**Hand-over after the customer visit: 5 inch FPV racing quadcopter**

The customer sells ready-built racers from a catalogue to flying clubs and single pilots. Their buyers want to add a battery and race the same day. They plan 5,000 a year.

What they need:

- It flies on the pilot's own six-cell pack: 22.2 V (25.2 V full), 1.3 Ah, 200 g, 35 x 45 mm in section, with an XT60 plug. The pack is changed between heats without tools.
- 265 g ready to fly, without the pack.
- Everything, with the propellers turning, stays inside a 310 mm square.
- Each rotor pulls 16.5 N at full throttle on a full pack. Held on a bench at that pull, no motor may rise more than 1 mm against the middle of the craft.
- A heat lasts two and a half minutes at a mean of 25 A, with full-throttle bursts of a few seconds.
- Pilots buy spares anywhere, so it must take common 5 inch propellers (5 mm bore, hub 7 mm high), a 19 mm micro camera with M2 side threads, control boards with holes on a 20 mm square, and an SMA video antenna.
- The camera's upward angle can be set anywhere from 25 to 55 degrees, with a hand tool.
- Video on 5.8 GHz must be able to run at 25 mW, which many race sites impose.
- Crashes on grass and into gates are normal. When one corner of the frame breaks, the pilot changes it at the field with hand tools and no soldering.
- Club races run into dusk. Marshals want to see all four corners of the craft in flight.
- Dry weather only, but with dust and cut grass. Pilots will want to clean the motors.

Processes and suppliers are open.

# The design

**What sets the size**

A 5 inch propeller sweeps 127 mm. I put the motors 144 mm apart across and 153 mm fore and aft, which leaves 17 and 26 mm between the discs and sweeps 271 by 280 mm. Using the whole 310 mm square would put them 183 mm apart. The free length of each arm would then grow from 68 to about 92 mm, and its bending, which goes with the cube, 2.5 times. So I stay close in.

The load cases follow. Each motor pulls 16.5 N upward. With the pack the craft weighs about 0.499 kg, so at full thrust the pack feels 66 / 0.499 = 132 m/s² and drags on its fastening with 0.2 x 132 = 26 N.

**One corner breaks, not the frame**

A one-piece frame has fewer screws, but one bad gate scraps it and everything must be moved to a new one. I use four separate arms, 4 mm thick, clamped between two 2 mm plates. Two M3 screws hold each arm, 11 mm apart. They enter from below into nuts pressed into the upper plate, so nothing is loose under the electronics. To change an arm, the pilot cuts its tape wrap, takes out four motor screws and two arm screws, slackens the others and slides it out. The motor stays on its leads. At the rear, the pod's nuts come off first, because the outer rear screws are long and also serve as its studs.

The shank is 8.6 mm wide, enough for three 1.6 mm leads side by side, and blocks little of the propeller's stream. The weakest section is at the outer screw hole, where 8.4 mm of width is left: the nominal stress there is at most 16.5 x 74.1 / (8.4 x 4² / 6) = 55 MPa, and up to three times that at the hole's edge, where such laminate bears about 500.

I rout arms and plates from carbon-epoxy sheet of 60 GPa, the arms with half their fibres lengthwise. From the plates' edge to the motor, the rise is 16.5 x 67.7³ / (3 x 60,000 x 45.9) = 0.6 mm against the 1 mm allowed, plus what the plates themselves flex, which is to be tested. Phenolic laminate would insulate, but at 7.5 GPa it would rise 5 mm, and arms 6 mm thick would still give 1.5 mm. Carbon conducts, so the motor leads have insulating sleeves and the battery leads lie on rubber. It also shades radio: the receiver's aerial is led up under the pod, and its range must be tested.

**Pack below, boards above**

A pack on top would need a second deck over the electronics. Underneath, it lies against a 3 mm rubber pad, and a 15 mm hook-and-loop strap passes round it and the 30 mm waist of the plates. The pad rings the screw heads and stands 1.35 mm proud of them.

Laid in a row, the three boards would take 44.3 + 28 + 27 = 99.3 mm, and the deck is 69 mm long. I stack them on the 20 mm pattern, with the speed controller lowest, next to the heavy leads. The flight controller floats on silicone grommets, because the rotors shake it at 500 Hz. The video transmitter is on top. The receiver is 3.5 mm thick and fits between the plates, away from the transmitter's heat.

**Pull at the shaft**

A gearbox would add wear and slow the throttle response, so each propeller sits directly on an outrunner. At 1700 rpm per volt, the motor gives 60 / (2π x 1700) = 0.0056 N m an ampere. I estimate 13 N at 30,000 rpm and 27 A. Thrust goes with the square of speed, so 16.5 N needs about 33,800 rpm and 34 A, or 0.19 N m. The channel's 35 A gives 0.20 N m. That is thin, and only for seconds. A race's mean is about 6 A a motor, against 20 A lasting, which I estimate.

The stator is 23 mm across, of seventeen 0.35 mm sheets, with twelve teeth facing fourteen magnets over a 0.15 mm gap. The field in the iron alternates at 3,500 Hz, where 0.2 mm sheets would have a third of the eddy loss. I take fewer sheets, but the motor's heat in a race is to be measured before release.

Two 684 bearings carry each rotor. Their outer rings are pressed into the base and the shaft slides in them. A screw and washer under the shaft take the thrust into the lower bearing. The key reaches that screw through a 7 mm hole in the arm, so the bell lifts off for cleaning with the motor in place.

The propeller is held by a flanged M5 lock nut. Half a newton metre over the insert's drag gives 0.5 / (0.2 x 0.005) = 500 N. At a friction of 0.3 and a mean radius of 3.5 mm that grips with 0.5 N m, 2.5 times the motor's peak. All four threads are right-handed, so the insert is what stops the nut backing off.

**The nose and the cover**

The camera sits between the cheeks of a nylon holder, with stops at 20 and 60 degrees. Two M2 screws pass through pod and cheeks into the camera and squeeze the stack, which holds the angle by friction. The pod is smoked polycarbonate with a 1.4 mm wall, held by those two screws and two nuts at the rear. The SMA socket leaves its tail at 45 degrees, and the antenna rises between the rear discs.

**How the pieces are made**

Arms and plates are flat outlines with openings straight through and a lightly broken top edge, which suits a router. Carbon dust harms lungs and conducts, so it is drawn off at the cutter. Pod, holder, light covers and propellers are injection moulded with draft. The pod needs side slides for the camera screws, and its slanted antenna hole is drilled. The propeller's trailing edge is 0.6 mm so that the blade fills, which I estimate costs 5 % in power. Core sheets, 340,000 a year, come off a progressive die. Motor bases and bell caps are turned and milled from 7075, shafts are turned and ground from 420 stainless, and the magnets' rings are turned from mild steel. The speed controller, flight controller and light rings are etched FR4 boards. Bearings, magnets, camera, radios, antenna, plugs and screws are bought.

**Leads**

Three 20 AWG leads run from each motor along its arm under tape. Each is 1.25 mm thick and lies, all the way to the speed controller, in a PTFE sleeve with a 0.15 mm wall, so that chafing does not short it to the carbon. Two 14 AWG battery leads pass through a cable tie, where a rubber seat keeps them off the deck, and over a rubber trim on the deck's rear edge, so a tug does not reach the solder. The receiver's thin wires leave through the 4 mm gap between the plates, with 1 mm or less to spare and only their own insulation; whether they chafe there is to be tested. The lights at each motor's foot are fed from two of its own phases. There is no switch or fuse: the disarm command stops the motors, and the plug is the only isolator. Four motors at 34 A draw 136 A through a 60 A plug, and that it bears this even in bursts is not shown. The flight controller is therefore set to allow 3 seconds above 60 A and then to cut the throttle back to 60 A in all, at the cost of thrust. Each second above takes five below to win back, which at the heat's mean of 25 A loads the plug with √((136² + 5 x 25²) / 6) = 60 A. A pilot who holds 60 A between bursts would load it with 78 A, so the controller must limit the current's mean square instead. I estimate that 3 seconds at 136 A warm the leads by 70 °C. Their silicone bears 200 °C, but they are already warm when a burst starts, so their heat is to be measured too. What the plug bears has to be measured, and the 3 seconds shortened if it is less.

**Order of assembly**

Nuts, stack screws and camera holder go on the upper plate first. The arms are then clamped, with the receiver taped between the plates, and pad and strap follow. The finished motors go on, then the speed controller, to which the motor and battery leads are soldered. The other boards, camera and pod come next, and the propellers last. Screws near polycarbonate have dry nylon patches, since liquid locker cracks it.

**Check against the brief**

- 310 mm square: met, 271 by 280 mm.
- 265 g: missed. I estimate 299 g, to be weighed. Phenolic is about 0.2 g/cm³ lighter, which on 31 cm³ of frame would save 6 g, but it bends too far. Lighter motors would lack the torque, so can your pilots accept 299 g?
- 16.5 N a rotor: to be tested; the current margin is 1 A.
- 1 mm rise: 0.6 mm from the arm alone; with the plates' own flex it is to be tested.
- Two and a half minutes at 25 A: 1.3 Ah gives 3.1 minutes; the mean current, and the plug's heat in bursts, are to be tested.
- Pack, plug and change without tools: met, the 230 mm strap takes 180 mm round frame and pack. Its hold at 26 N is to be tested.
- Propellers, camera, SMA: met, with a 5 mm shaft, 19 mm between the cheeks and an SMA jack.
- 20 mm boards: the holes fit, but a plain flight controller over 27.6 mm long meets the capacitor, 13.8 mm behind the middle, which must move to admit it.
- Camera from 25 to 55 degrees: met, 20 to 60.
- 25 mW video: met, switchable from 25 to 200 mW.
- Corner changed without soldering: met.
- Lit corners: each motor carries its lights in flight; how far they show at dusk is to be tested. They are out when the motors stop.
- Cleaning the motors: met, each bell lifts off after one screw. That screw, and any arm screw that had liquid locker, needs it afresh.
- Crashes, dust and grass: to be tested. The bearings have only their shields.
- 5,000 a year: the processes suit it, but the hours for 20,000 arms and motors are still to be worked out.
- Add a battery and race: all else is fitted, but the receiver must match the pilot's transmitter. Which radio systems do your buyers use?

No craft may be released for flight until the rotors' pull, the motors' rise and heat, the receiver's range and wires, the strap's hold and the heat of plug and leads in bursts have been tested. The weight is no danger, but it is over your limit, so release also waits for your answer on it.

design.py (build123d, millimetres) builds the pieces and their assembly, and ends with product, the parts list, where each made piece names the folder of its shop programs. Its other words: bodies: what moves as one, the first standing still; joins: how the copies of a body hold; joints: a tree, each at 0 in the pose drawn; holds_by: the pair that keeps a setting, or hand, or load; flexible: thin and springy; stops: copies that meet at the end of a range; cables: drawn only; order: each copy with the way it comes from, and how far; show: about six seconds of the product at work; in_place: wound, tied or threaded where it sits; yearly: how many are made in a year; spec: the ratings, loads, sizes and flows of such a product; drives: what moves each axis; tools: tool points with their payload; balances: it walks, flies, swims or balances. Part 1 of 2:

FILE: design.py
import copy
import functools
import math

from build123d import *


# ---- Frame. The nose is toward -y, the craft's left toward +x.
MOTOR_X, MOTOR_Y = 72, 76.5
STUD_X, STUD_Y = 16, 28  # outer arm screws; the rear pair carries the pod
ARM_SCREW_PITCH = 11
ARM_T, PLATE_T, PAD_T, EDGE_BREAK = 4, 2, 3, 0.3
Z_LOWER = 15  # the strap's loop hangs below it
Z_ARM = Z_LOWER + PLATE_T
Z_MOTOR = Z_ARM + ARM_T
Z_DECK = Z_MOTOR + PLATE_T
ARM_ANGLE = math.degrees(math.atan2(MOTOR_Y - STUD_Y, MOTOR_X - STUD_X))
ARM_REACH = math.hypot(MOTOR_X - STUD_X, MOTOR_Y - STUD_Y)
SHANK_W = 8.6
ARM_TIP = ARM_REACH + STUD_X / math.cos(math.radians(ARM_ANGLE)) - 0.2  # the roots meet on the centre plane
ROOT_W = 14
ARM_SIDE = [(16.2, 9.2, 2), (11.4, 16.2, 2), (3, 12, 12), (-9, 12, 10), (-25, SHANK_W / 2, 40), (-55, SHANK_W / 2, 40),
            (ROOT_W / 2 / math.tan(math.radians(90 - ARM_ANGLE)) - ARM_TIP, ROOT_W / 2, 2)]  # x, y, corner radius
HORN_GAP = (11.3, 0, 12)
M2_CLEAR, M3_CLEAR, CLINCH_HOLE = 2.2, 3.2, 4.2
SHAFT_RELIEF = 7
DECK_CORNER = [(15, 13, 14), (24.5, 29.5, 5), (17, 35, 5), (8, 33.5, 12)]
BELLY_CORNER = [(15, 13, 14), (24.5, 29.5, 5), (15.5, 36, 5), (3, 25.5, 6)]
PLATE_WINDOW, KEY_HOLE = (10, 16, 3), 4.5
HEAD_HOLE = 6.2  # the pad rings each screw head and stands 1.35 proud of it
TIE_X, TIE_Y, TIE_W, TIE_T, TIE_HEAD = 4.8, 29.2, 2.5, 1, (4.4, 4.4, 3.4)  # strain relief of the battery leads
TIED_X, TIED_Z, TIE_TOP = 2.2, 4.6, 7  # where they pass through it, over the deck
TRIM_L, TRIM_T, TRIM_LEG = 13, 0.8, 2  # rubber channel on the deck's rear edge, under the leads
LEAD_SEAT = (7.6, 4, 1.5)  # rubber between the carbon deck and the leads in the tie
STRAP_W, STRAP_T, STRAP_BULGE, STRAP_LAPS = 15, 1.2, 22, 2  # 230 long; round the frame and a 35 x 45 pack it takes 180
LAP_GAP, LAP_TOP = 0.2, Z_LOWER - PAD_T - 1
WRAP_AT, WRAP_L, WRAP_T = 36.5, 15, 0.4
LEAD_D, LEAD_PITCH, LEAD_OUT_Z, POWER_D = 1.6, 1.65, 2, 3.4  # 20 AWG ETFE wire 1.25 thick, over its PTFE sleeve; 14 AWG silicone wire

# ---- Motor, size 2306; heights from its foot.
MOTOR_PCD = 16  # FPV motor foot 16 x 16: four M3, both pairs 16 across
FOOT_D, FOOT_H, FLANGE_D, FLANGE_H = 20.2, 1.3, 21.2, 3
SHOULDER_D, TUBE_D, TUBE_TOP = 12, 11, 12.6
LEAD_SLOT_W, LEAD_SLOT_R = 6, 6.5
BEARING_BORE, BEARING_D, BEARING_W, BEARING_STEP = 4, 9, 4, 7.8  # 684 ZZ
BEARING_SEAT, JOURNAL_D = BEARING_D - 0.01, BEARING_BORE - 0.01  # the outer rings are pressed, the journal slides
Z_BEARINGS = (1, TUBE_TOP - BEARING_W)
STATOR_D, STATOR_Z, SHEET_T, SHEETS, TEETH = 23, 6.2, 0.35, 17, 12
YOKE_D, TOOTH_W, SHOE_T, SLOT_MOUTH, GLUE_GAP = 13.8, 2.1, 0.8, 1.3, 0.04
KEY_W, KEY_DEPTH, COAT_T = 1.2, 0.5, 0.2  # notch for the stacking mandrel and the winder; epoxy on the core
COIL_IN, COIL_OUT, COIL_END, COIL_GAP = 7.15, 10.4, 1.6, 0.3
AIR_GAP, POLES, MAGNET_H, MAGNET_ARC = 0.15, 14, 7, 17
BELL_D, RING_BORE, RING_Z, RING_TOP = 28, 25.8, 5, 13.6
SPIGOT_H, CAP_RECESS_D, CAP_CEILING = 0.9, 23.8, 14.4
COMB_H, POCKET_ARC, LEAD_IN = 1, MAGNET_ARC + 0.3, 0.2  # teeth under the spigot space the magnets
PUTTY = (0.8, 0.6, 20)  # thickness, height and arc of the balancing dab; its size and place differ from bell to bell
RIM_TOP, RIM_CHAMFER, CONE_D, CONE_TOP, SEAT_D, SEAT_Z = 16, 0.9, 23.6, 17.3, 9, 18
CAP_SLOTS, WIDE_SLOT_AT, WIDE_SLOT_W, WIDE_SLOT_MOUTH = 6, 8.6, 2.9, 4.5
NARROW_SLOT, NARROW_W, NOTCH_AT, NOTCH_Z, GRIP_W, GRIP_DEPTH = (6.6, 10.2), 1.5, 12.6, 15, 0.5, 0.25
SLOT_FLOOR = CAP_CEILING - 0.1
PROP_BORE, SHAFT_TOP, SHAFT_HOLLOW, THREAD_Z = 5, 32, 2.5, 23.5  # M5 x 0.8 propeller shaft
SHAFT_PRESS, END_FLOAT = 0.03, 0.1  # the shaft screw seats on the shaft and can't load the bearings
SHAFT_END = Z_BEARINGS[0] - END_FLOAT
COLLAR_D, COLLAR_Z, ABUTMENT_D = 6.5, 13.2, 5.4
SHAFT_TAP, SHAFT_CORE, SHAFT_TAP_DEPTH, HOLLOW_DEPTH = 2.5, 2.05, 6.5, 18
COVER_D, COVER_H, COVER_RIBS, RIB_H = 27.6, 3.8, 72, 0.2
COVER_BORE, COVER_NOTCH, COVER_FLOOR = 25, 6.4, FOOT_H - 0.2  # the motor seats on its foot, never on the cover
LED_RING_D, LED_RING_BORE, LED_RING_T = 24.6, 19.2, 0.8

# ---- Propeller, 5 x 3, three blades; heights from the hub's underside.
HUB_D, HUB_H, BLADES, NUT_H, NUT_FLANGE = 13.2, 7, 3, 6.6, 11
HUB_POCKET = (4.6, 1.4, 70, 4.5)  # radius, width, arc, depth
BLADE_ROWS = [  # x, leading edge y and z, trailing edge y and z, thickness
    (2, -4.6, 4.9, 3.2, 1.6, 2.8), (5, -6.3, 5.3, 3.5, 1.3, 2.8), (10, -9.3, 6.7, 4, 0.7, 2.4), (15, -11.5, 7.5, 4.5, 0.5, 2),
    (20, -12.6, 7.8, 3.6, 0.7, 1.75), (25, -13, 7.9, 1.7, 1.6, 1.55), (30, -13.1, 7.9, 0, 2.7, 1.4), (35, -12.9, 7.9, -1.2, 3.8, 1.3),
    (40, -12.5, 7.8, -1.8, 4.5, 1.2), (45, -11.8, 7.7, -1.9, 5, 1.15), (50, -10.8, 7.5, -1.7, 5.3, 1.1), (55, -9.2, 7.2, -1.5, 5.5, 1.05),
    (58, -7.8, 6.9, -1.3, 5.5, 1), (61, -5.6, 6.5, -1, 5.5, 1), (63.5, -2.4, 5.9, -0.4, 5.5, 1)]
NOSE_LAND, CAMBER, ROOT_FILLET, HUB_SECTOR_AT = 0.3, 0.05, 1.2, -70  # the land is a share of the thickness
TRAILING_LAND = 0.6
BLADE_ANGLES = (-31, 36, 144, 212)  # rear right, front right, front left, rear left
BELL_ANGLES = (-32, 48, 60, -2)

# ---- Board stack, 20 x 20 mm pattern.
# Spacers and sleeves make a solid column under each top nut; the flight controller floats on the sleeves in grommets.
STACK_PITCH, STACK_SCREW_L = 20, 25
M2_NUT_H, FOOT_SPACER_H, ESC_SPACER_H, FC_SPACER_H, SPACER_D = 1.6, 2, 6, 4, 4  # a USB plug 8.5 thick passes 1.8 over the speed controller
SLEEVE_D, SLEEVE_H, GROMMET_D, GROMMET_HOLE = 3, 4, 5.5, 4  # the grommet is 4.4 high when free
ESC_SIZE, ESC_T = (37, 41.5), 1.6
ESC_TAB = [(ESC_SIZE[0] / 2, 12.5, 3), (24, 6.5, 4)]  # on the left edge
ESC_POWER_TAB = [(-ESC_SIZE[0] / 2, 9.8, 1), (-21, 7.6, 1)]  # under the battery leads
ESC_TAIL = [(6, ESC_SIZE[1] / 2, 1), (4, 23.5, 2)]  # under the capacitor
FC_SIZE, FC_T, VTX_SIZE, VTX_T, VTX_CAN = 28, 1.2, 27, 1, (12, 22, 2.6)  # a nut driver fits beside the transmitter's can
Z_ESC = Z_DECK + M2_NUT_H + FOOT_SPACER_H
Z_SLEEVE = Z_ESC + ESC_T + ESC_SPACER_H
Z_FC = Z_SLEEVE + (SLEEVE_H - FC_T) / 2
Z_VTX = Z_SLEEVE + SLEEVE_H + FC_SPACER_H
RECEIVER_SIZE = (21, 12, 3.5)  # between the centre plates, away from the transmitter's heat
PHASE_PAD_X, PHASE_PAD_Y = (7.7, 11.7, 15.7), 18.7
POWER_PAD_X, POWER_PAD_Y, POWER_HOLE = -18.7, (-3, 5), 2.4  # plus, minus
CAN_Y, CAN_D, CAN_H = 18.8, 10, 12.5  # polymer capacitor, 470 uF 35 V
FC_SCALLOP = [(5, FC_SIZE / 2, 2), (0, CAN_Y - CAN_D / 2 - 0.9, 6)]  # clears it
ESC_MOUTH, FC_MOUTHS, SOCKET_Y = -14.2, (-12.4, 11.4, -13.3), 3.5  # the harness's sockets in y, those to transmitter and to receiver and camera in x
SH_PLUG, SH_AXIS, MMCX_D, MMCX_L = 2, 1.5, 3.4, 4  # a JST SH plug stands 2 out of its socket, 1.5 over the board
HARNESS = ["VBAT", "GND", "CURRENT", "THROTTLE1", "THROTTLE2", "THROTTLE3", "THROTTLE4"]  # its wires, from -x to +x
LED_PAD_ANGLE, LED_PAD_R = 14, 11.3

# ---- Camera, 19 mm micro size; heights from the deck.
PIVOT_Y, PIVOT_Z, TILT, TILT_RANGE = -29, 18.5, 50, (20, 60)
CAMERA_W, CAMERA_BACK, CAMERA_FRONT, CAMERA_TAP = 19, 8.5, 1.5, 3.2
LOCK_RING_D, LOCK_RING_L, LENS_D, LENS_FACE = 13.4, 3.5, 12, 10  # M12 lens mount
CHEEK_T, CHEEK_W, CHEEK_TOP_R, HOLDER_T = 2.2, 9, 3, 1.8
CAMERA_BOSS_D, CAMERA_BOSS_H, SADDLE_T, SADDLE_HORN = 4, 0.8, 0.6, 1.2  # its bosses lie in saddles on the cheeks while the pod is off
CAMERA_PLUG, CAMERA_PLUG_Y, CAMERA_PLUG_OUT, PLUG_GRIP = (5.6, 3, 4), -2.5, 1.5, 0.04  # 1.25 mm, three poles, sunk in the camera's back
STOP_W, STOP_T, STOP_H, REAR_STOP_X = 8.4, 2.3, 8.5, (4.8, 8)  # the plug and its wires swing between the two rear stops
NUT_RELIEF_D, NUT_RELIEF_H = 6.8, 2.3  # the rear stops bridge two press nuts and their screws
HOLDER_SCREW_X, HOLDER_SCREW_Y = 4, -30

# ---- Pod; heights from the deck.
POD_WALL, POD_LIP, DRAFT = 1.4, 1.3, 1.5
POD_ROWS = [  # y, crest z, crest fullness x, crease x and z, bead crown z, bead x and z, skirt x and z
    (-45.8, 13, 0.7, 1, 11.7, 11.3, 1.3, 10.8, 1.5, 10.2), (-44, 16.5, 2.8, 4.2, 12.2, 11.7, 4.6, 11.2, 4.8, 10.4),
    (-41, 21.5, 5.8, 8.2, 13, 12.4, 8.7, 11.7, 9, 10.6), (-37, 27, 8.7, 11.8, 14, 13.2, 12.4, 12.3, 12.7, 11),
    (-32, 32.5, 10.6, 14.5, 14.7, 14, 15.2, 13, 15.5, 11.6), (-27, 36, 11, 14.9, 17.3, 16.6, 16.3, 14.6, 16.7, 13),
    (-22, 39, 9.7, 14, 23.3, 22.8, 16.3, 20, 16.9, 16.8), (-17, 41.3, 7.8, 13.3, 26.3, 26, 16.3, 23.8, 17.6, 19.6),
    (-12, 42, 7, 12.9, 27.4, 27.3, 16.3, 25.3, 19.3, 21.3), (-6, 40, 8.3, 12.6, 28, 28, 16.4, 26, 20.7, 22),
    (0, 36.8, 9.3, 12.3, 27.8, 27.9, 16.5, 26, 21.2, 21.8), (7, 33.2, 9.5, 12, 26.8, 26.9, 16.6, 24.8, 20.8, 20.3),
    (13, 30, 8.8, 11.6, 23.8, 23.8, 18.2, 20.5, 19.5, 17.5), (16, 28.2, 8.5, 11.3, 19.5, 18.8, 20.1, 14.8, 20.6, 12.5),
    (19, 26.2, 8.3, 11, 14, 12.6, 21.9, 8.8, 22.3, 6.8), (23, 23.2, 8.1, 10.3, 8, 6.8, 23.2, 4, 23.6, 2.6),
    (28, 19, 7.3, 8.9, 5.8, 5.4, 22.8, 3, 23.1, 1.8), (33, 14, 5.2, 6.4, 6.6, 5.8, 19.4, 3.5, 19.8, 2.3),
    (36, 11.6, 3.4, 4.4, 7.8, 7.3, 14.6, 5.2, 15, 4.1), (39.6, 9.6, 1.4, 2, 8.8, 8.6, 4, 7.4, 4.4, 6.4)]
SCOOP_ROWS = [  # y, floor z, lip x and z
    (-48, 13.5, 2, 15), (-45, 14, 2.5, 15.5), (-42, 14.6, 4, 18.2), (-39.5, 15.3, 6.1, 20.3), (-36, 17.5, 7.7, 24.2), (-32, 21.5, 8.1, 29.3),
    (-28, 27.5, 7.7, 32.6), (-25, 31.6, 7, 35.2), (-20, 36, 5.6, 38.4), (-15, 40, 3.7, 41.1), (-10, 43.5, 3, 44.3)]
LENS_WINDOW = [(0, -43.6, 1), (5.2, -40.2, 6), (7, -35.5, 9), (7, -28.5, 6), (3, -24.8, 5)]  # x, y, corner radius
DISH, DISH_DEPTH = [(5.5, -8.5, 3), (8.1, 9.5, 1.5)], 0.8
DISH_HOLES, DISH_HOLE_D, DISH_SINK_D = (-5, 5), 1.6, 3.2
PANE, PANE_DEPTH = [(6.8, 15, 4), (4.4, 26, 1.5)], 0.4  # polished pane over the transmitter's lamp
FIN_ROWS = [(27, 10.3, 9, 4.3), (31.3, 10.9, 7.9, 2.3), (33.4, 11.7, 5.4, 1.1), (34.8, 12.1, 2.6, 0.6)]  # z, y, half width, half length
VENTS = [[(20.6, 23, 0.4), (17.5, 21.7, 6), (14.2, 21.7, 0.4), (14.2, 20.2, 0.4), (17.8, 20.2, 7), (21, 21.8, 0.4)],
         [(18.6, 18.7, 0.4), (14.5, 18.7, 0.4), (14.9, 15.2, 0.4)], [(14, 33.9, 0.4), (7.9, 35.9, 0.4), (9.7, 32.2, 0.4)]]
NUT_POCKET_D, CLINCH_H = 9, 1.5
EAR_SEAT = CLINCH_H + POD_WALL
CAMERA_SEAT_D = 4.6
SMA_Y, SMA_Z, SMA_ANGLE, SMA_SEAT_T, SMA_SEAT_D = 31, 16.2, 45, 3, 10
SMA_THREAD, SMA_HOLE, SMA_HEX = 6.35, 6.5, 8  # SMA, 1/4-36 UNS
SMA_WASHER_T, SMA_NUT_H, SMA_PLUG_AT, SMA_PLUG_L, SMA_BARREL = 0.5, 1.8, 3.8, 8, 8
STEM_D, STEM_STRAIGHT, STEM_BEND_R, STEM_BEND, CAP_D, CAP_L = 2.6, 19.5, 45, 15, 8.5, 15
SMA_ELBOW, SMA_FERRULE, ELBOW_TURN = 6.1, 4.5, 55  # turned to pass the capacitor
XT60_SIZE, XT60_SHEATH, XT60_PITCH, XT60_AT = (15.6, 16, 8.2), 6, 7.2, (0, 24.5)  # XT60; tucked under the frame while no pack is fitted

ON_FLOOR = (Align.CENTER, Align.CENTER, Align.MIN)
CORNERS = [(-1, 1), (-1, -1), (1, -1), (1, 1)]  # rear right, front right, front left, rear left
STACK_HOLES = [(sx * STACK_PITCH / 2, sy * STACK_PITCH / 2) for sx, sy in CORNERS]
INNER_X = STUD_X - ARM_SCREW_PITCH * math.cos(math.radians(ARM_ANGLE))
INNER_Y = STUD_Y - ARM_SCREW_PITCH * math.sin(math.radians(ARM_ANGLE))
ARM_HOLES = [(sx * x, sy * y) for x, y in ((STUD_X, STUD_Y), (INNER_X, INNER_Y)) for sx, sy in CORNERS]
HOLDER_HOLES = [(sx * HOLDER_SCREW_X, HOLDER_SCREW_Y) for sx in (-1, 1)]
CHEEK_X = CAMERA_W / 2 + CHEEK_T
CAMERA_SEAT_X = CHEEK_X + POD_WALL + 0.1
CAMERA_SOCKET = Pos(0, CAMERA_PLUG_Y, -CAMERA_BACK - CAMERA_PLUG_OUT)
SMA_PLACE = Pos(0, SMA_Y, SMA_Z) * Rot(SMA_ANGLE - 90, 0, 0)  # z along the socket, from the pod's outer seat


def rounded(corners):
    """A face through corners (x, y, radius)."""
    with BuildSketch(mode=Mode.PRIVATE) as sketch:
        points = [c[:2] for c in corners]
        turn = sum(a[0] * b[1] - a[1] * b[0] for a, b in zip(points, points[1:] + points[:1]))
        Polygon(*(points if turn > 0 else points[::-1]), align=None)
        for x, y, radius in corners:
            if radius:
                fillet(sketch.vertices().sort_by_distance((x, y, 0))[0], radius)
    return sketch.sketch.face()


def both_sides(half):
    """Corners of one side, and their mirror images across x = 0."""
    return half + [(-x, y, r) for x, y, r in half[::-1] if x]


def evened(rows, count):
    """Rows at even steps along the shape, on curves that never overshoot the given ones."""
    steps = [math.hypot(b[0] - a[0], 0.7 * max(abs(v - u) for u, v in zip(a[1:], b[1:]))) for a, b in zip(rows, rows[1:])]
    rates = [[(v - u) / h for u, v in zip(a, b)] for a, b, h in zip(rows, rows[1:], steps)]
    slopes = [rates[0], *([2 * p * q / (p + q) if p * q > 0 else 0 for p, q in zip(a, b)] for a, b in zip(rates, rates[1:])), rates[-1]]
    out = []
    for i in range(count):
        along, k = i * sum(steps) / (count - 1), 0
        while k < len(steps) - 1 and along > steps[k]:
            along, k = along - steps[k], k + 1
        t, h = along / steps[k], steps[k]
        out.append([(1 + 2 * t) * (1 - t) ** 2 * a + t * (1 - t) ** 2 * h * p + t * t * (3 - 2 * t) * b + t * t * (t - 1) * h * q
                    for a, b, p, q in zip(rows[k], rows[k + 1], slopes[k], slopes[k + 1])])
    return out


def turned(profile):
    """The outline (radius, z) revolved about z."""
    return Solid.revolve(Plane.XZ * rounded([(*p, 0)[:3] for p in profile]), 360, Axis.Z)


def prism(face, z0, z1):
    return Solid.extrude(Pos(0, 0, z0) * face, (0, 0, z1 - z0))


def flared(face, z0, z1, angle=DRAFT):
    """A drafted prism that is as large as the face at z0 and grows toward z1."""
    box, grow = face.bounding_box(), abs(z1 - z0) * math.tan(math.radians(angle))
    factor, centre = 1 + 2 * grow / min(box.size.X, box.size.Y), face.center()
    wire = face.outer_wire()
    return Solid.make_loft([Pos(0, 0, z0) * wire, Pos(0, 0, z1) * wire.scale(factor, about=centre)], ruled=True)


def hexagon(across, z0, z1, edge=0.3):
    """A hexagon with turned chamfers."""
    corner = across / math.sqrt(3)
    flats = prism(rounded([(corner * math.cos(k * math.pi / 3), corner * math.sin(k * math.pi / 3), 0) for k in range(6)]), z0, z1)
    return flats & turned([(0, z0), (across / 2 - 0.05, z0), (corner + 0.05, z0 + edge), (corner + 0.05, z1 - edge), (across / 2 - 0.05, z1), (0, z1)])


# ---------------------------------------------------------------- frame
def four_corners(corner):
    return both_sides([(x, -y, r) for x, y, r in corner[::-1]] + corner)


def make_arm():
    """Origin on the motor's axis, +x outward."""
    with BuildPart() as arm:
        with BuildSketch():
            add(rounded([HORN_GAP, *ARM_SIDE, (-ARM_TIP, 0, 2), *[(x, -y, r) for x, y, r in ARM_SIDE[::-1]]]))
            Circle(SHAFT_RELIEF / 2, mode=Mode.SUBTRACT)
            with PolarLocations(MOTOR_PCD / 2, 4, start_angle=45):
                Circle(M3_CLEAR / 2, mode=Mode.SUBTRACT)
            with Locations((-ARM_REACH, 0), (-ARM_REACH - ARM_SCREW_PITCH, 0)):
                Circle(M3_CLEAR / 2, mode=Mode.SUBTRACT)
        extrude(amount=ARM_T)
        chamfer(arm.faces().sort_by(Axis.Z)[-1].outer_wire().edges(), EDGE_BREAK)
    return arm.part


def centre_plate(corner, holes):
    with BuildPart() as plate:
        with BuildSketch():
            add(rounded(four_corners(corner)))
            RectangleRounded(*PLATE_WINDOW, mode=Mode.SUBTRACT)
            for d, places in holes:
                with Locations(*places):
                    Circle(d / 2, mode=Mode.SUBTRACT)
        extrude(amount=PLATE_T)
        chamfer(plate.faces().sort_by(Axis.Z)[-1].outer_wire().edges(), EDGE_BREAK)
    return plate.part


def make_upper_plate():
    return centre_plate(DECK_CORNER, [(CLINCH_HOLE, ARM_HOLES), (M2_CLEAR, STACK_HOLES + HOLDER_HOLES), (M3_CLEAR, [(s * TIE_X, TIE_Y) for s in (-1, 1)])])


def make_lower_plate():
    return centre_plate(BELLY_CORNER, [(M3_CLEAR, ARM_HOLES), (KEY_HOLE, STACK_HOLES)])


def make_battery_pad():
    with BuildPart() as pad:
        with BuildSketch():
            add(rounded(four_corners(BELLY_CORNER)))
            RectangleRounded(*PLATE_WINDOW, mode=Mode.SUBTRACT)
            with Locations(*ARM_HOLES):
                Circle(HEAD_HOLE / 2, mode=Mode.SUBTRACT)
            with Locations(*STACK_HOLES):  # a key reaches the stack screws
                Circle(KEY_HOLE / 2, mode=Mode.SUBTRACT)
        extrude(amount=PAD_T)
    return pad.part


def make_edge_trim():
    """A channel along x; origin on the deck's rear edge."""
    with BuildPart() as trim:
        with BuildSketch(Plane.YZ):
            add(rounded([(-TRIM_LEG, -PLATE_T - TRIM_T, 0), (TRIM_T, -PLATE_T - TRIM_T, 1.2), (TRIM_T, TRIM_T, 1.2), (-TRIM_LEG, TRIM_T, 0)]))
            Rectangle(TRIM_LEG, PLATE_T, align=Align.MAX, mode=Mode.SUBTRACT)
        extrude(amount=TRIM_L / 2, both=True)
    return trim.part


def make_strap():
    """Lies on the deck and hangs to the floor in a loose loop."""
    def loop(grow):
        edge, top = DECK_CORNER[0][0] + 0.3 + grow, Z_DECK + grow
        return rounded(both_sides([(STRAP_BULGE + 1.6 * grow, STRAP_T - grow, 3.6 + grow), (edge + 0.6, Z_LOWER + 0.5 * grow, 6 - grow), (edge, top, max(0.3 + grow, 0))]))

    with BuildPart() as strap:
        with BuildSketch(Plane.XZ):
            add(loop(STRAP_T))
            add(loop(-STRAP_LAPS * (STRAP_T + LAP_GAP)), mode=Mode.SUBTRACT)  # its spare length is folded inside the loop
            add(loop(0) & Pos(0, LAP_TOP) * Rectangle(3 * STRAP_BULGE, Z_DECK, align=(Align.CENTER, Align.MIN), mode=Mode.PRIVATE), mode=Mode.SUBTRACT)
            for k in range(STRAP_LAPS):
                fold = Pos((-1) ** k * STRAP_BULGE, LAP_TOP) * Rectangle(STRAP_BULGE, 2 * STRAP_T, mode=Mode.PRIVATE)
                add(loop(-k * (STRAP_T + LAP_GAP)) - loop(-k * (STRAP_T + LAP_GAP) - LAP_GAP) - fold, mode=Mode.SUBTRACT)
        extrude(amount=STRAP_W / 2, both=True)
    return strap.part


def make_wire_wrap():
    """Tape round the arm's shank and the three leads on it."""
    def band(grow):
        half, top = SHANK_W / 2 + grow, ARM_T + LEAD_D + 0.2 + grow
        return rounded(both_sides([(half, -grow, grow), (half, ARM_T + 0.5 * grow, 2 * grow), (1.5 * LEAD_D + 0.1 + 0.4 * grow, top, 0.8 + grow)]))

    with BuildPart() as wrap:
        with BuildSketch(Plane.YZ.offset(-WRAP_AT)):
            add(band(WRAP_T))
            add(band(0), mode=Mode.SUBTRACT)
        extrude(amount=-WRAP_L)
    return wrap.part


def make_cable_tie():
    """Through the upper plate and over both battery leads, its head beneath; origin on the deck."""
    def loop(grow):
        half = TIE_X - TIE_T / 2 + grow
        return rounded(both_sides([(half, -PLATE_T - grow, 0.3 + grow), (half, TIE_TOP + grow, 2 + grow)]))

    with BuildPart() as tie:
        with BuildSketch(Plane.XZ):
            add(loop(TIE_T))
            add(loop(0), mode=Mode.SUBTRACT)
        extrude(amount=TIE_W / 2, both=True)
        with Locations((0, 0, -PLATE_T)):
            Box(*TIE_HEAD, align=(Align.CENTER, Align.CENTER, Align.MAX))
    return tie.part


def make_lead_seat():
    """Lies under both battery leads, inside the cable tie; origin on the deck."""
    with BuildPart() as seat:
        Box(*LEAD_SEAT, align=ON_FLOOR)
    return seat.part


def nut_reliefs():
    return [Pos(s * INNER_X, -INNER_Y - PIVOT_Y) * Solid.make_cone(NUT_RELIEF_D / 2 + 0.2, NUT_RELIEF_D / 2, NUT_RELIEF_H) for s in (-1, 1)]


def make_camera_holder():
    """A base with two cheeks, each with a saddle for the camera's boss; origin on the deck under the pivot."""
    lean = math.tan(math.radians(DRAFT / 2))
    top, inner, seat, lead_in = PIVOT_Z + CHEEK_TOP_R + 0.2, CAMERA_W / 2, CAMERA_BOSS_D / 2 + 0.05, 1.2
    with BuildPart() as holder:
        with BuildSketch(Plane.YZ):
            add(rounded(both_sides([(CHEEK_W / 2, 0, 0), (CHEEK_TOP_R, PIVOT_Z + CHEEK_TOP_R, CHEEK_TOP_R - 0.5)])))
        extrude(amount=CHEEK_X + 1, both=True)
        with BuildSketch(Plane.XZ):  # both faces of each cheek lead in at the top
            knee = top - lead_in - PIVOT_Z
            add(rounded(both_sides([(CHEEK_X + PIVOT_Z * lean, 0, 0), (CHEEK_X - knee * lean, PIVOT_Z + knee, 0), (CHEEK_X - lead_in / 2, top, 0), (inner + lead_in / 2, top, 0),
                                    (inner + knee * lean, PIVOT_Z + knee, 0), (inner + SADDLE_HORN * lean, PIVOT_Z + SADDLE_HORN, 0), (inner - SADDLE_T, PIVOT_Z + SADDLE_HORN - SADDLE_T, 0),
                                    (inner - SADDLE_T - (PIVOT_Z - HOLDER_T) * lean, HOLDER_T, 1.5)])))
        extrude(amount=CHEEK_W, both=True, mode=Mode.INTERSECT)
        with BuildSketch(Plane.YZ):
            add(rounded(both_sides([(seat, PIVOT_Z - seat, seat - 0.1), (seat + 0.15, top, 0)])))
        saddles = extrude(amount=CHEEK_X, both=True, mode=Mode.PRIVATE)
        with BuildSketch(Plane.XZ):
            add(rounded(both_sides([(inner - PIVOT_Z * lean, 0, 0), (inner + (top - PIVOT_Z) * lean, top, 0)])))
        add(saddles & extrude(amount=CHEEK_W, both=True, mode=Mode.PRIVATE), mode=Mode.SUBTRACT)
        low, high, drop, foot = *map(math.radians, TILT_RANGE), PIVOT_Z - STOP_H, STOP_H * lean
        rear, front = (CAMERA_BACK - drop * math.sin(low)) / math.cos(low), (drop * math.cos(high) - CAMERA_W / 2) / math.sin(high)
        near, far = REAR_STOP_X
        # The camera's back meets the rear stops at the lowest tilt, its underside the front one at the highest
        for face, way, root, across in ((front, -1, [(front + foot, HOLDER_T, 0.6)], [(STOP_W / 2 + foot, 0, 0), (STOP_W / 2 - 0.02, STOP_H + 1, 0)]),
                                        (rear, 1, [(rear - foot, NUT_RELIEF_H + STOP_T, 0.6), (M2_CLEAR / 2, HOLDER_T, 0)],
                                         [(far + foot, 0, 0), (far - 0.02, STOP_H + 1, 0), (near, STOP_H + 1, 0), (near - foot, HOLDER_T, 0.6)])):
            with BuildSketch(Plane.YZ):
                add(rounded([(0, 0, 0), (face + way * (STOP_T + foot), 0, 0), (face + way * STOP_T, STOP_H, 0.5), (face, STOP_H, 0), *root, (0, HOLDER_T, 0)]))
            stop = extrude(amount=CHEEK_X, both=True, mode=Mode.PRIVATE)
            with BuildSketch(Plane.XZ):
                add(rounded(both_sides(across)))
            add(stop & extrude(amount=2 * CHEEK_W, both=True, mode=Mode.PRIVATE))
        add(nut_reliefs(), mode=Mode.SUBTRACT)
        with Locations(*[(x, y - PIVOT_Y, 0) for x, y in HOLDER_HOLES]):
            Cylinder(M2_CLEAR / 2, 3 * HOLDER_T, mode=Mode.SUBTRACT)
        with Locations((0, 0, PIVOT_Z)):
            Cylinder(M2_CLEAR / 2, 3 * CHEEK_X, rotation=(0, 90, 0), mode=Mode.SUBTRACT)
    return holder.part


# ---------------------------------------------------------------- motor; its leads leave toward -x
STACK_H = SHEETS * SHEET_T
BASE_OUTSIDE = [(FOOT_D / 2 - 0.2, 0), (FOOT_D / 2, 0.2), (FOOT_D / 2, FOOT_H), (FLANGE_D / 2, FOOT_H), (FLANGE_D / 2, FLANGE_H), (SHOULDER_D / 2, FLANGE_H),
                (SHOULDER_D / 2, STATOR_Z), (TUBE_D / 2, STATOR_Z), (TUBE_D / 2, TUBE_TOP - 0.3), (TUBE_D / 2 - 0.3, TUBE_TOP)]
BASE_INSIDE = [(BEARING_D / 2 + 0.3, TUBE_TOP), (BEARING_SEAT / 2, TUBE_TOP - 0.3), (BEARING_SEAT / 2, Z_BEARINGS[1]), (BEARING_STEP / 2, Z_BEARINGS[1]),
               (BEARING_STEP / 2, Z_BEARINGS[0] + BEARING_W), (BEARING_SEAT / 2, Z_BEARINGS[0] + BEARING_W), (BEARING_SEAT / 2, 0.3), (BEARING_D / 2 + 0.3, 0)]
SPIGOT_D, SPIGOT_Z = RING_BORE - GLUE_GAP, RING_TOP - SPIGOT_H
COMB_Z = SPIGOT_Z - COMB_H
CAP_TOP = [(SEAT_D / 2 - 0.15, SEAT_Z), (SEAT_D / 2, SEAT_Z - 0.15), (SEAT_D / 2, CONE_TOP), (CONE_D / 2, RIM_TOP), (BELL_D / 2 - RIM_CHAMFER, RIM_TOP), (BELL_D / 2, RIM_TOP - RIM_CHAMFER)]
CAP_UNDERSIDE = [(BELL_D / 2, RING_TOP), (SPIGOT_D / 2, RING_TOP), (SPIGOT_D / 2, COMB_Z + LEAD_IN), (SPIGOT_D / 2 - LEAD_IN, COMB_Z), (CAP_RECESS_D / 2, COMB_Z),
                 (CAP_RECESS_D / 2, CAP_CEILING), (PROP_BORE / 2 + 0.3, CAP_CEILING), (PROP_BORE / 2, CAP_CEILING + 0.3)]
PRESS_D = PROP_BORE + SHAFT_PRESS


def make_motor_base():
    with BuildPart() as base:
        with BuildSketch(Plane.XZ):
            Polygon(*BASE_OUTSIDE, *BASE_INSIDE, align=None)
        revolve(axis=Axis.Z)
        with BuildSketch():
            with Locations((-LEAD_SLOT_R, 0)):
                RectangleRounded(FLANGE_D, LEAD_SLOT_W, 1.5, align=(Align.MAX, Align.CENTER))
            with PolarLocations(MOTOR_PCD / 2, 4, start_angle=45):
                Circle(3 / 2)  # M3
        extrude(amount=FLANGE_H, mode=Mode.SUBTRACT)
    return base.part


def stator_slot(coat=0):
    """One slot between two teeth, along +x; narrower all round by coat."""
    half, tooth, mouth = math.pi / TEETH, TOOTH_W / 2 + coat, SLOT_MOUTH / 2 - coat
    side = lambda r: (r * math.cos(half - math.asin(tooth / r)), r * math.sin(half - math.asin(tooth / r)))
    shoe, corner = STATOR_D / 2 - SHOE_T - coat, 0 if coat else 0.2
    upper = [(*side(YOKE_D / 2 + coat), corner), (*side(shoe), corner), (shoe + 0.15, mouth, corner), (STATOR_D / 2 + 0.8, mouth, corner)]
    return upper + [(x, -y, r) for x, y, r in upper[::-1]]


def key_notch():
    """In the bore, under the tooth above the lead slot."""
    near, far = 1 - TUBE_D / 2, -TUBE_D / 2 - KEY_DEPTH
    return [(near, -KEY_W / 2, 0.2), (near, KEY_W / 2, 0.2), (far, KEY_W / 2, 0.3), (far, -KEY_W / 2, 0.3)]


def make_stator_sheet():
    with BuildPart() as sheet:
        with BuildSketch():
            Circle(STATOR_D / 2)
            Circle((TUBE_D + GLUE_GAP) / 2, mode=Mode.SUBTRACT)
            add(rounded(key_notch()), mode=Mode.SUBTRACT)
            with PolarLocations(0, TEETH, start_angle=180 / TEETH):
                add(rounded(stator_slot()), mode=Mode.SUBTRACT)
        extrude(amount=SHEET_T)
    return sheet.part


def make_core_coat():
    """Epoxy that lines the slots and covers both ends of the core; the bore, its seat and the pole faces stay bare."""
    with BuildPart() as coat:
        with BuildSketch(Plane.XY.offset(STATOR_Z - COAT_T)):
            Circle(STATOR_D / 2 - 0.1)
            Circle(SHOULDER_D / 2 + 0.2, mode=Mode.SUBTRACT)
            with PolarLocations(0, TEETH, start_angle=180 / TEETH):
                add(rounded(stator_slot(COAT_T)), mode=Mode.SUBTRACT)
        extrude(amount=STACK_H + 2 * COAT_T)
        with BuildSketch(Plane.XY.offset(STATOR_Z)):
            add(make_stator_sheet().faces().sort_by(Axis.Z)[0])
        extrude(amount=STACK_H, dir=(0, 0, 1), mode=Mode.SUBTRACT)
    return coat.part


def make_winding():
    """Twelve coils, the ring of their cross-overs, and three lead-outs."""
    with BuildPart() as coil:
        for r in (COIL_IN, COIL_OUT):
            wide = 2 * r * math.tan(math.pi / TEETH) - COIL_GAP
            with BuildSketch(Plane.YZ.offset(r)):
                with Locations((0, STATOR_Z + STACK_H / 2)):
                    RectangleRounded(wide, STACK_H + 2 * COIL_END, 0.42 * wide)
        loft()
        with Locations((STATOR_D / 2, 0, STATOR_Z + STACK_H / 2)):
            Box(STATOR_D, TOOTH_W + 2 * COAT_T + GLUE_GAP, STACK_H + 2 * COAT_T + GLUE_GAP, mode=Mode.SUBTRACT)
    low = STATOR_Z - COIL_END - 0.5
    with BuildPart() as winding:
        with PolarLocations(0, TEETH):
            add(coil.part)
        add(turned([(COIL_IN + 0.2, low), (COIL_IN + 1.4, low), (COIL_IN + 1.4, low + 0.9), (COIL_IN + 0.2, low + 0.9)]))
        with Locations(*[(-COIL_IN - 0.65, k * LEAD_PITCH, LEAD_OUT_Z - 0.5) for k in (-1, 0, 1)]):
            Cylinder(0.4, low - LEAD_OUT_Z + 0.8, align=ON_FLOOR)
    return winding.part


def make_bell_cap():
    with BuildPart() as cap:
        with BuildSketch(Plane.XZ):
            Polygon(*CAP_UNDERSIDE[::-1], *CAP_TOP[::-1], (PROP_BORE / 2, SEAT_Z), align=None)
        revolve(axis=Axis.Z)
        with BuildSketch(Plane.XY.offset(SLOT_FLOOR)):
            with PolarLocations(0, CAP_SLOTS):
                add(wide_slot())
            with PolarLocations(sum(NARROW_SLOT) / 2, CAP_SLOTS, start_angle=180 / CAP_SLOTS):
                SlotCenterToCenter(NARROW_SLOT[1] - NARROW_SLOT[0], NARROW_W)
        extrude(amount=SEAT_Z - SLOT_FLOOR, mode=Mode.SUBTRACT)
        with BuildSketch(Plane.XY.offset(NOTCH_Z)):
            with PolarLocations(NOTCH_AT + 2, CAP_SLOTS, start_angle=180 / CAP_SLOTS):
                SlotCenterToCenter(4, NARROW_W)
        extrude(amount=SEAT_Z - NOTCH_Z, mode=Mode.SUBTRACT)
        with BuildSketch(Plane.YZ.offset(PROP_BORE / 2 - 0.5)):  # vee notches that bite into the propeller's hub
            Polygon((0, SEAT_Z - GRIP_DEPTH), (GRIP_W, SEAT_Z + GRIP_DEPTH), (-GRIP_W, SEAT_Z + GRIP_DEPTH), align=None)
        notch = extrude(amount=(SEAT_D - PROP_BORE) / 2 + 1, mode=Mode.PRIVATE)
        with PolarLocations(0, CAP_SLOTS):
            add(notch, mode=Mode.SUBTRACT)
        with BuildSketch(Plane.XY.offset(COMB_Z)):
            with PolarLocations(0, POLES, start_angle=MAGNET_ARC / 2):
                add(rounded(magnet_pocket()))
        extrude(amount=COMB_H, mode=Mode.SUBTRACT)
    return cap.part


def magnet_pocket():
    """Between two teeth of the comb, along +x."""
    slope = math.tan(math.radians(POCKET_ARC / 2))
    return [(x, side * slope * x, 0) for x, side in ((CAP_RECESS_D / 2 - 2, -1), (BELL_D / 2 + 1, -1), (BELL_D / 2 + 1, 1), (CAP_RECESS_D / 2 - 2, 1))]


def wide_slot():
    """Along +x, widening out through the rim."""
    inner, outer = WIDE_SLOT_AT - WIDE_SLOT_W / 2, BELL_D / 2 + 2
    return rounded([(inner, -WIDE_SLOT_W / 2, 1.5), (outer, -WIDE_SLOT_MOUTH / 2, 0), (outer, WIDE_SLOT_MOUTH / 2, 0), (inner, WIDE_SLOT_W / 2, 1.5)])


def make_flux_ring():
    with BuildPart() as ring:
        with BuildSketch(Plane.XY.offset(RING_Z)):
            Circle(BELL_D / 2)
            Circle(RING_BORE / 2, mode=Mode.SUBTRACT)
        extrude(amount=RING_TOP - RING_Z)
        chamfer(ring.faces().sort_by(Axis.Z)[-1].inner_wires()[0].edges(), LEAD_IN)
    return ring.part


def make_balancing_putty():
    """Inside the flux ring, under the magnets."""
    thick, high, arc = PUTTY
    with BuildPart() as dab:
        with BuildSketch(Plane.XZ):
            with Locations((RING_BORE / 2, SPIGOT_Z - MAGNET_H)):
                Rectangle(thick, high, align=Align.MAX)
        revolve(axis=Axis.Z, revolution_arc=arc)
    return dab.part


def make_magnet():
    with BuildPart() as magnet:
        with BuildSketch(Plane.XZ):
            with Locations((STATOR_D / 2 + AIR_GAP, SPIGOT_Z)):
                Rectangle(SPIGOT_D / 2 - STATOR_D / 2 - AIR_GAP, MAGNET_H, align=(Align.MIN, Align.MAX))
        revolve(axis=Axis.Z, revolution_arc=MAGNET_ARC)
    return magnet.part


def make_motor_shaft():
    floor = SHAFT_TOP - HOLLOW_DEPTH
    with BuildPart() as shaft:
        with BuildSketch(Plane.XZ):
            Polygon((SHAFT_TAP / 2, SHAFT_END), (JOURNAL_D / 2 - 0.3, SHAFT_END), (JOURNAL_D / 2, SHAFT_END + 0.3), (JOURNAL_D / 2, TUBE_TOP), (ABUTMENT_D / 2, TUBE_TOP),
                    (ABUTMENT_D / 2, COLLAR_Z), (COLLAR_D / 2, COLLAR_Z), (COLLAR_D / 2, CAP_CEILING), (PRESS_D / 2, CAP_CEILING), (PRESS_D / 2, SEAT_Z - 0.3),
                    (PROP_BORE / 2, SEAT_Z), (PROP_BORE / 2, SHAFT_TOP - 0.5), (PROP_BORE / 2 - 0.5, SHAFT_TOP),
                    (SHAFT_HOLLOW / 2, SHAFT_TOP), (SHAFT_HOLLOW / 2, floor), (SHAFT_CORE / 2, floor - 0.15), (SHAFT_CORE / 2, SHAFT_END + SHAFT_TAP_DEPTH),
                    (SHAFT_TAP / 2, SHAFT_END + SHAFT_TAP_DEPTH), align=None)
        revolve(axis=Axis.Z)
    return shaft.part


def make_light_cover():
    """A ribbed cup; its floor is caught between the motor's flange and the arm, and keyed in the lead slot."""
    def ribs(radius):
        steps = [(radius - RIB_H * (k % 2), k * math.pi / COVER_RIBS) for k in range(2 * COVER_RIBS) if abs(k - COVER_RIBS) != 1]  # plain at the gate
        return [(r * math.cos(a), r * math.sin(a)) for r, a in steps]

    lean = COVER_H * math.tan(math.radians(1))
    with BuildPart() as cover:
        for z, radius in ((0, COVER_D / 2), (COVER_H, COVER_D / 2 - lean)):
            with BuildSketch(Plane.XY.offset(z)):
                Polygon(*ribs(radius), align=None)
        loft(ruled=True)
        with Locations((0, 0, COVER_FLOOR)):
            Cone(COVER_BORE / 2 - lean, COVER_BORE / 2, COVER_H - COVER_FLOOR, align=ON_FLOOR, mode=Mode.SUBTRACT)
        with BuildSketch():
            Circle(FOOT_D / 2 + 0.1)
            with Locations((-FOOT_D / 2, 0)):
                RectangleRounded(3, LEAD_SLOT_W - 0.4, 0.5, mode=Mode.SUBTRACT)
        extrude(amount=COVER_FLOOR, mode=Mode.SUBTRACT)
        with BuildSketch(Plane.YZ.offset(-FOOT_D / 2)):
            add(rounded(both_sides([(COVER_NOTCH / 2, COVER_FLOOR, 0.5), (COVER_NOTCH / 2 + 0.2, COVER_H + 1, 0)])))
        extrude(amount=-COVER_D / 4, mode=Mode.SUBTRACT)
    return cover.part


def make_led_ring():
    with BuildPart() as board:
        with BuildSketch():
            Circle(LED_RING_D / 2)
            Circle(LED_RING_BORE / 2, mode=Mode.SUBTRACT)
        extrude(amount=LED_RING_T)
    return board.part


# ---------------------------------------------------------------- propeller
def blade_line(row, hand, side):
    """Control points of a blade section's upper (1), middle (0) or lower (-1) line."""
    x, lead_y, lead_z, trail_y, trail_z, thick = row
    arch, swell = 1.6 * CAMBER * (trail_y - lead_y), thick - TRAILING_LAND
    poles = [(0, 0, NOSE_LAND * thick), (0.03, 0.2, TRAILING_LAND + 1.6 * swell), (0.35, 1.1, TRAILING_LAND + 1.1 * swell), (0.75, 0.6, TRAILING_LAND + 0.8 * swell), (1, 0, TRAILING_LAND)]
    return [Vector(x, hand * (lead_y + s * (trail_y - lead_y)), lead_z + s * (trail_z - lead_z) + a * arch + side * t / 2) for s, a, t in poles]


BLADE_STATIONS = evened(BLADE_ROWS, 22)


@functools.cache
def make_propeller_cw():
    """Turns clockwise, seen from above."""
    sections = []
    for row in BLADE_STATIONS:
        upper, lower = blade_line(row, 1, 1), blade_line(row, 1, -1)
        sections.append(Wire([Edge.make_bezier(*upper), Edge.make_line(upper[-1], lower[-1]), Edge.make_bezier(*lower[::-1]), Edge.make_line(lower[0], upper[0])]))
    spare = 1.5
    with BuildPart() as sector:  # one blade, blended into its share of the hub
        with BuildSketch(Plane.XZ.rotated((0, 0, HUB_SECTOR_AT))):
            Polygon((0, -spare), (HUB_D / 2, -spare), (HUB_D / 2 - 0.1, HUB_H + spare), (0, HUB_H + spare), align=None)
        revolve(axis=Axis.Z, revolution_arc=360 / BLADES)
        add(Solid.make_loft(sections))
        fillet(sector.faces().filter_by(GeomType.CONE)[0].inner_wires()[0].edges(), ROOT_FILLET)
        with Locations((0, 0, -spare), (0, 0, HUB_H)):
            Cylinder(HUB_D / 2 + ROOT_FILLET, spare, align=ON_FLOOR, mode=Mode.SUBTRACT)
    radius, width, arc, depth = HUB_POCKET
    with BuildPart() as prop:
        add([copy.deepcopy(sector.part).rotate(Axis.Z, k * 360 / BLADES) for k in range(BLADES)])
        Cone(PROP_BORE / 2 + 0.05, PROP_BORE / 2 + 0.12, HUB_H, align=ON_FLOOR, mode=Mode.SUBTRACT)
        with BuildSketch(Plane.XY.offset(HUB_H)):
            with PolarLocations(0, BLADES):
                SlotArc(Edge.make_circle(radius, start_angle=60 - arc / 2, end_angle=60 + arc / 2), width)
        extrude(amount=-depth, taper=DRAFT / 2, mode=Mode.SUBTRACT)
    return prop.part


def make_propeller_ccw():
    return make_propeller_cw().mirror(Plane.XZ)


# ---------------------------------------------------------------- pod
POD_STATIONS = evened(POD_ROWS, 46)
POD_BASE = -4


def pod_points(row):
    """Control points (x, z) of half a section: crest, hump, crease, bead, skirt and the wall below it."""
    _, crest, full, crease_x, crease_z, crown, bead_x, bead_z, skirt_x, skirt_z = row
    return [(0, crest), (full, crest), (crease_x, crease_z), (bead_x - 0.12 * (bead_x - crease_x), crown), (bead_x, bead_z),
            (bead_x + 0.7 * (skirt_x - bead_x), bead_z + 0.4 * (skirt_z - bead_z)), (skirt_x, skirt_z),
            (skirt_x + (skirt_z - POD_BASE) * math.tan(math.radians(3 * DRAFT)), POD_BASE)]


def pod_section(y, points):
    right, left = ([Vector(s * x, y, z) for x, z in points] for s in (1, -1))
    edges = [Edge.make_bezier(*p[k:k + 3]) for p in (right, left) for k in (0, 2, 4)]
    return Wire(edges + [Edge.make_line(*right[6:]), Edge.make_line(*left[6:]), Edge.make_line(right[7], left[7])])


def pod_inside(k):
    """Station k, moved in by the wall."""
    before, row, after = POD_STATIONS[max(k - 1, 0)], POD_STATIONS[k], POD_STATIONS[min(k + 1, len(POD_STATIONS) - 1)]
    shift = POD_WALL * (1.1 * max(-28 - row[0], 0) / 18 - max(row[0] - 24, 0) / 16)
    points, moved = pod_points(row), []
    for i, (p, a, b) in enumerate(zip(points[:7], pod_points(before), pod_points(after))):
        xx, xz, zz, gx, gz = 0.04, 0, 0.04, 0, 0
        for u, v in (points[max(i - 1, 0):][:2], points[i:i + 2]):
            length = math.dist(u, v)
            nx, nz = (u[1] - v[1]) / length, (v[0] - u[0]) / length
            rate = (nx * (b[0] - a[0]) + nz * (b[1] - a[1])) / (after[0] - before[0])
            depth = POD_WALL * math.hypot(1, rate) - shift * rate
            xx, xz, zz, gx, gz = xx + nx * nx, xz + nx * nz, zz + nz * nz, gx + nx * depth, gz + nz * depth
        x, z = p[0] - (zz * gx - xz * gz) / (xx * zz - xz * xz), p[1] - (xx * gz - xz * gx) / (xx * zz - xz * xz)
        if i:
            x, z = max(x, moved[-1][0] + 0.1), moved[0][1] if i == 1 else min(z, moved[-1][1] - 0.1)
        moved.append((x, z))
    foot = (moved[6][0] + (moved[6][1] - POD_BASE + 1) * math.tan(math.radians(3 * DRAFT)), POD_BASE - 1)
    return pod_section(row[0] + shift, moved + [foot])


def scoop(grow):
    """The lens scoop, larger all round by grow."""
    sections = []
    for y, floor, lip_x, lip_z in evened(SCOOP_ROWS, 20):
        y, low, wide = y + 0.55 * grow, floor - 0.9 * grow, 1.6 * (lip_x + 0.85 * grow)
        high = 1.6 ** 2 * (lip_z - 0.4 * grow - low)
        a, b = Vector(-wide, y, low + high), Vector(wide, y, low + high)
        up = Vector(0, 0, 12)
        sections.append(Wire([Edge.make_bezier(a, Vector(0, y, low - high), b), *Wire.make_polygon([b, b + up, a + up, a], close=False).edges()]))
    return Solid.make_loft(sections)


@functools.cache
def pod_skin():
    return Solid.make_loft([pod_section(row[0], pod_points(row)) for row in POD_STATIONS])

@functools.cache
def below_pod_rim(reach=70):
    """All that lies under the pod's rim."""
    line = [Vector(-reach, row[0], row[9] - POD_LIP) for row in POD_STATIONS]
    first, last = 2 * line[0] - line[1], 2 * line[-1] - line[-2]
    rim = Edge.make_spline([first, *line, last])
    rest = [last, Vector(-reach, reach, last.Z), Vector(-reach, reach, -reach), Vector(-reach, -reach, -reach), Vector(-reach, -reach, first.Z), first]
    return Solid.extrude(Face(Wire([rim, *Wire.make_polygon(rest, close=False).edges()])), (2 * reach, 0, 0))


def crest_at(y):
    a, b = next(pair for pair in zip(POD_STATIONS, POD_STATIONS[1:]) if pair[1][0] > y)
    return a[1] + (b[1] - a[1]) * (y - a[0]) / (b[0] - a[0])


def panel(outline):
    """The bevelled walls of a shallow recess that lies along the pod's back."""
    (_, y0, _), (_, y1, _) = outline
    slope = math.atan2(crest_at(y1) - crest_at(y0), y1 - y0)
    rims = [Pos(0, y0, crest_at(y0) + rise) * Rot(math.degrees(slope), 0, 0) * rounded(both_sides(
        [(x + grow, (y - y0 + (grow if y > y0 else -grow)) / math.cos(slope), r + grow) for x, y, r in outline])).outer_wire() for rise, grow in ((-4.5, -1.2), (1.5, 0.9))]
    return Solid.make_loft(rims, ruled=True)


def sma_side(depth, way):
    """What lies outside (way 1) or inside (-1) of a plane square to the antenna socket, depth under its seat."""
    return SMA_PLACE * Solid.make_box(40, 40, 20, Plane((-20, -20, -depth - 20 * (way < 0))))


@functools.cache
def pod_outside():
    """The pod as a solid body, with its scoop, dish, fin, pane, nut pockets and antenna seat."""
    skin = pod_skin()
    with BuildPart() as body:
        add(skin)
        add(scoop(0), mode=Mode.SUBTRACT)
        for outline, depth in ((DISH, DISH_DEPTH), (PANE, PANE_DEPTH)):
            add(panel(outline).cut(Pos(0, 0, -depth) * skin), mode=Mode.SUBTRACT)
        add(Solid.make_loft([Wire([Edge.make_ellipse(wide, long, Plane((0, y, z)))]) for z, y, wide, long in evened(FIN_ROWS, 7)]))
        seat = Pos(0, SMA_Y) * Face(Wire([Edge.make_ellipse(SMA_SEAT_D / 2, SMA_SEAT_D / 2 * math.sin(math.radians(SMA_ANGLE)))]))
        add(flared(seat, SMA_Z + 5, SMA_Z - 10) & sma_side(0, -1))
        add((flared(seat, SMA_Z + 6, SMA_Z - 11, 3 * DRAFT) & sma_side(0, 1)), mode=Mode.SUBTRACT)
        with Locations(*[(s * STUD_X, STUD_Y, EAR_SEAT) for s in (-1, 1)]):
            Cone(NUT_POCKET_D / 2, NUT_POCKET_D / 2 + 0.4, 12, align=ON_FLOOR, mode=Mode.SUBTRACT)
    return body.part


@functools.cache
def pod_room():
    # The room inside the pod, less the pads behind its seats
    room = Solid.make_loft([pod_inside(k) for k in range(len(POD_STATIONS))])
    with BuildPart() as body:
        add(room)
        add(scoop(POD_WALL), mode=Mode.SUBTRACT)
        pad = rounded(both_sides([(x + 0.7, y + math.copysign(1.2, y), r) for x, y, r in DISH]))
        add(prism(pad, 12, 50).cut(Pos(0, 0, -DISH_DEPTH) * room), mode=Mode.SUBTRACT)
        seat = Pos(0, SMA_Y - 2) * Face(Wire([Edge.make_ellipse(7.5, 4)]))
        add(flared(seat, SMA_Z - 8, SMA_Z + 8) & sma_side(SMA_SEAT_T, 1), mode=Mode.SUBTRACT)
        with Locations(*[(s * STUD_X, STUD_Y, CLINCH_H) for s in (-1, 1)]):
            Cone(NUT_POCKET_D / 2 + POD_WALL, NUT_POCKET_D / 2 + POD_WALL + 0.4, 12, align=ON_FLOOR, mode=Mode.SUBTRACT)
        lean = math.tan(math.radians(DRAFT / 2))
        for s in (-1, 1):
            pad = [Wire.make_polygon([(s * x, PIVOT_Y + y, PIVOT_Z + z) for x, y in ((face - z * lean, -half), (20, -half), (20, half), (face - z * lean, half))])
                   for z, half, face in ((-3.6, 3.18, CHEEK_X + 0.5), (-2.6, 3.2, CHEEK_X), (12, 3.6, CHEEK_X))]  # its lower edge leads in over the holder's cheek
            add(Solid.make_loft(pad, ruled=True), mode=Mode.SUBTRACT)
    return body.part


@functools.cache
def pod_openings():
    """Lens window, vents, stud holes and dish holes, all along z."""
    cuts = [flared(rounded(both_sides(LENS_WINDOW)), 10, 45, DRAFT / 2)]
    for s in (-1, 1):
        cuts += [flared(rounded([(s * x, y, r) for x, y, r in vent]), low, high, DRAFT / 4) for vent, (low, high) in zip(VENTS, ((3, 14), (7, 23), (3, 10)))]
        cuts.append(Pos(s * STUD_X, STUD_Y, 0) * Solid.make_cylinder(M3_CLEAR / 2, 5))
    for y in DISH_HOLES:
        floor = crest_at(y) - DISH_DEPTH
        cuts.append(Pos(0, y, floor) * turned([(0, -5), (DISH_HOLE_D / 2, -5), (DISH_HOLE_D / 2, -1.2), (DISH_SINK_D / 2, 0.2), (DISH_SINK_D / 2 + 0.1, 4), (0, 4)]))
    return cuts


def pod_side_holes():
    """The two camera screws' seats, which slides form."""
    seat = turned([(0, CHEEK_X - 1), (M2_CLEAR / 2, CHEEK_X - 1), (M2_CLEAR / 2, CAMERA_SEAT_X), (CAMERA_SEAT_D / 2, CAMERA_SEAT_X), (CAMERA_SEAT_D / 2 + 1, 60), (0, 60)])
    return [Pos(0, PIVOT_Y, PIVOT_Z) * Rot(0, s * 90, 0) * seat for s in (-1, 1)]


@functools.cache
def make_pod():
    with BuildPart() as pod:
        add(pod_outside())
        add(pod_room(), mode=Mode.SUBTRACT)
        add(below_pod_rim(), mode=Mode.SUBTRACT)
        for cut in pod_openings() + pod_side_holes():
            add(cut, mode=Mode.SUBTRACT)
        with Locations(SMA_PLACE):
            Cylinder(SMA_HOLE / 2, 2 * SMA_SEAT_T + 2, mode=Mode.SUBTRACT)
    return pod.part


# ---------------------------------------------------------------- boards
def stack_board(outline, thickness, hole=M2_CLEAR, wire_holes=()):
    with BuildPart() as board:
        with BuildSketch():
            add(rounded(outline))
            with Locations(*STACK_HOLES):
                Circle(hole / 2, mode=Mode.SUBTRACT)
            for place in wire_holes:
                with Locations(place):
                    Circle(POWER_HOLE / 2, mode=Mode.SUBTRACT)
        extrude(amount=thickness)
    return board.part


def square(size):
    return four_corners([(size / 2, size / 2, 2)])


def make_speed_controller():
    x, y = ESC_SIZE[0] / 2, ESC_SIZE[1] / 2
    left, right = ([(a, -b, r) for a, b, r in tab] + tab[::-1] for tab in (ESC_TAB, ESC_POWER_TAB))
    return stack_board([(-x, -y, 1), (x, -y, 1), *left, (x, y, 1), *both_sides(ESC_TAIL), (-x, y, 1), *right[::-1]], ESC_T, wire_holes=[(POWER_PAD_X, y) for y in POWER_PAD_Y])


def make_flight_controller():
    return stack_board(both_sides([(FC_SIZE / 2, -FC_SIZE / 2, 2), (FC_SIZE / 2, FC_SIZE / 2, 2), *FC_SCALLOP]), FC_T, GROMMET_HOLE)


# ---------------------------------------------------------------- bought units
def make_video_transmitter():
    with BuildPart() as unit:
        add(stack_board(square(VTX_SIZE), VTX_T))
        with Locations((0, 0, VTX_T)):
            Box(*VTX_CAN, align=ON_FLOOR)
            with Locations((0, VTX_SIZE / 2 - 2, 0)):  # MMCX jack
                Box(MMCX_D + 0.4, 4, MMCX_D + 0.4, align=ON_FLOOR)
            with Locations((0, VTX_SIZE / 2, MMCX_D / 2 + 0.2)):  # the pigtail's angled plug in it
                Cylinder(MMCX_D / 2, MMCX_L, rotation=(-90, 0, 0), align=ON_FLOOR)
                with Locations((0, MMCX_L - MMCX_D / 2, 0)):
                    Cylinder(1, MMCX_L, rotation=(0, -90, 0), align=ON_FLOOR)
            with Locations((VTX_SIZE / 2 - 2.1, 0, 0)):  # JST SH socket
                Box(4.2, 6, 2 * SH_AXIS, align=ON_FLOOR)
            with Locations((VTX_SIZE / 2 + SH_PLUG / 2, 0, SH_AXIS)):  # its lead's plug
                Box(SH_PLUG, 5, 2.6)
    return unit.part


def make_receiver():
    with BuildPart() as unit:
        Box(*RECEIVER_SIZE, align=ON_FLOOR)
        fillet(unit.edges().filter_by(Axis.X), 1)
    return unit.part


def make_camera():
    """Origin on the pivot, z along the line of sight."""
    with BuildPart() as camera:
        with BuildSketch(Plane.XY.offset(-CAMERA_BACK)):
            RectangleRounded(CAMERA_W - 2 * CAMERA_BOSS_H, CAMERA_W, 3.5)
        extrude(amount=CAMERA_BACK + CAMERA_FRONT)
        chamfer(camera.edges().group_by(Axis.Z)[-1], 1)
        Cylinder(LOCK_RING_D / 2, CAMERA_FRONT + LOCK_RING_L, align=ON_FLOOR)
        Cylinder(CAMERA_BOSS_D / 2, CAMERA_W, rotation=(0, 90, 0))
        with Locations(CAMERA_SOCKET):
            Box(CAMERA_PLUG[0] - PLUG_GRIP, CAMERA_PLUG[1] - PLUG_GRIP, CAMERA_PLUG[2], align=ON_FLOOR, mode=Mode.SUBTRACT)
        with Locations((0, 0, CAMERA_FRONT)):
            Cylinder(LENS_D / 2, LENS_FACE, align=ON_FLOOR, mode=Mode.SUBTRACT)
        with Locations((-CAMERA_W / 2, 0, 0), (CAMERA_W / 2, 0, 0)):
            Cylinder(2 / 2, 2 * CAMERA_TAP, rotation=(0, 90, 0), mode=Mode.SUBTRACT)  # M2
    return camera.part


def make_camera_plug():
    """z = 0 where its wires leave."""
    with BuildPart() as plug:
        Box(*CAMERA_PLUG, align=ON_FLOOR)
        chamfer(plug.edges().group_by(Axis.Z)[-1], 0.3)
    return plug.part
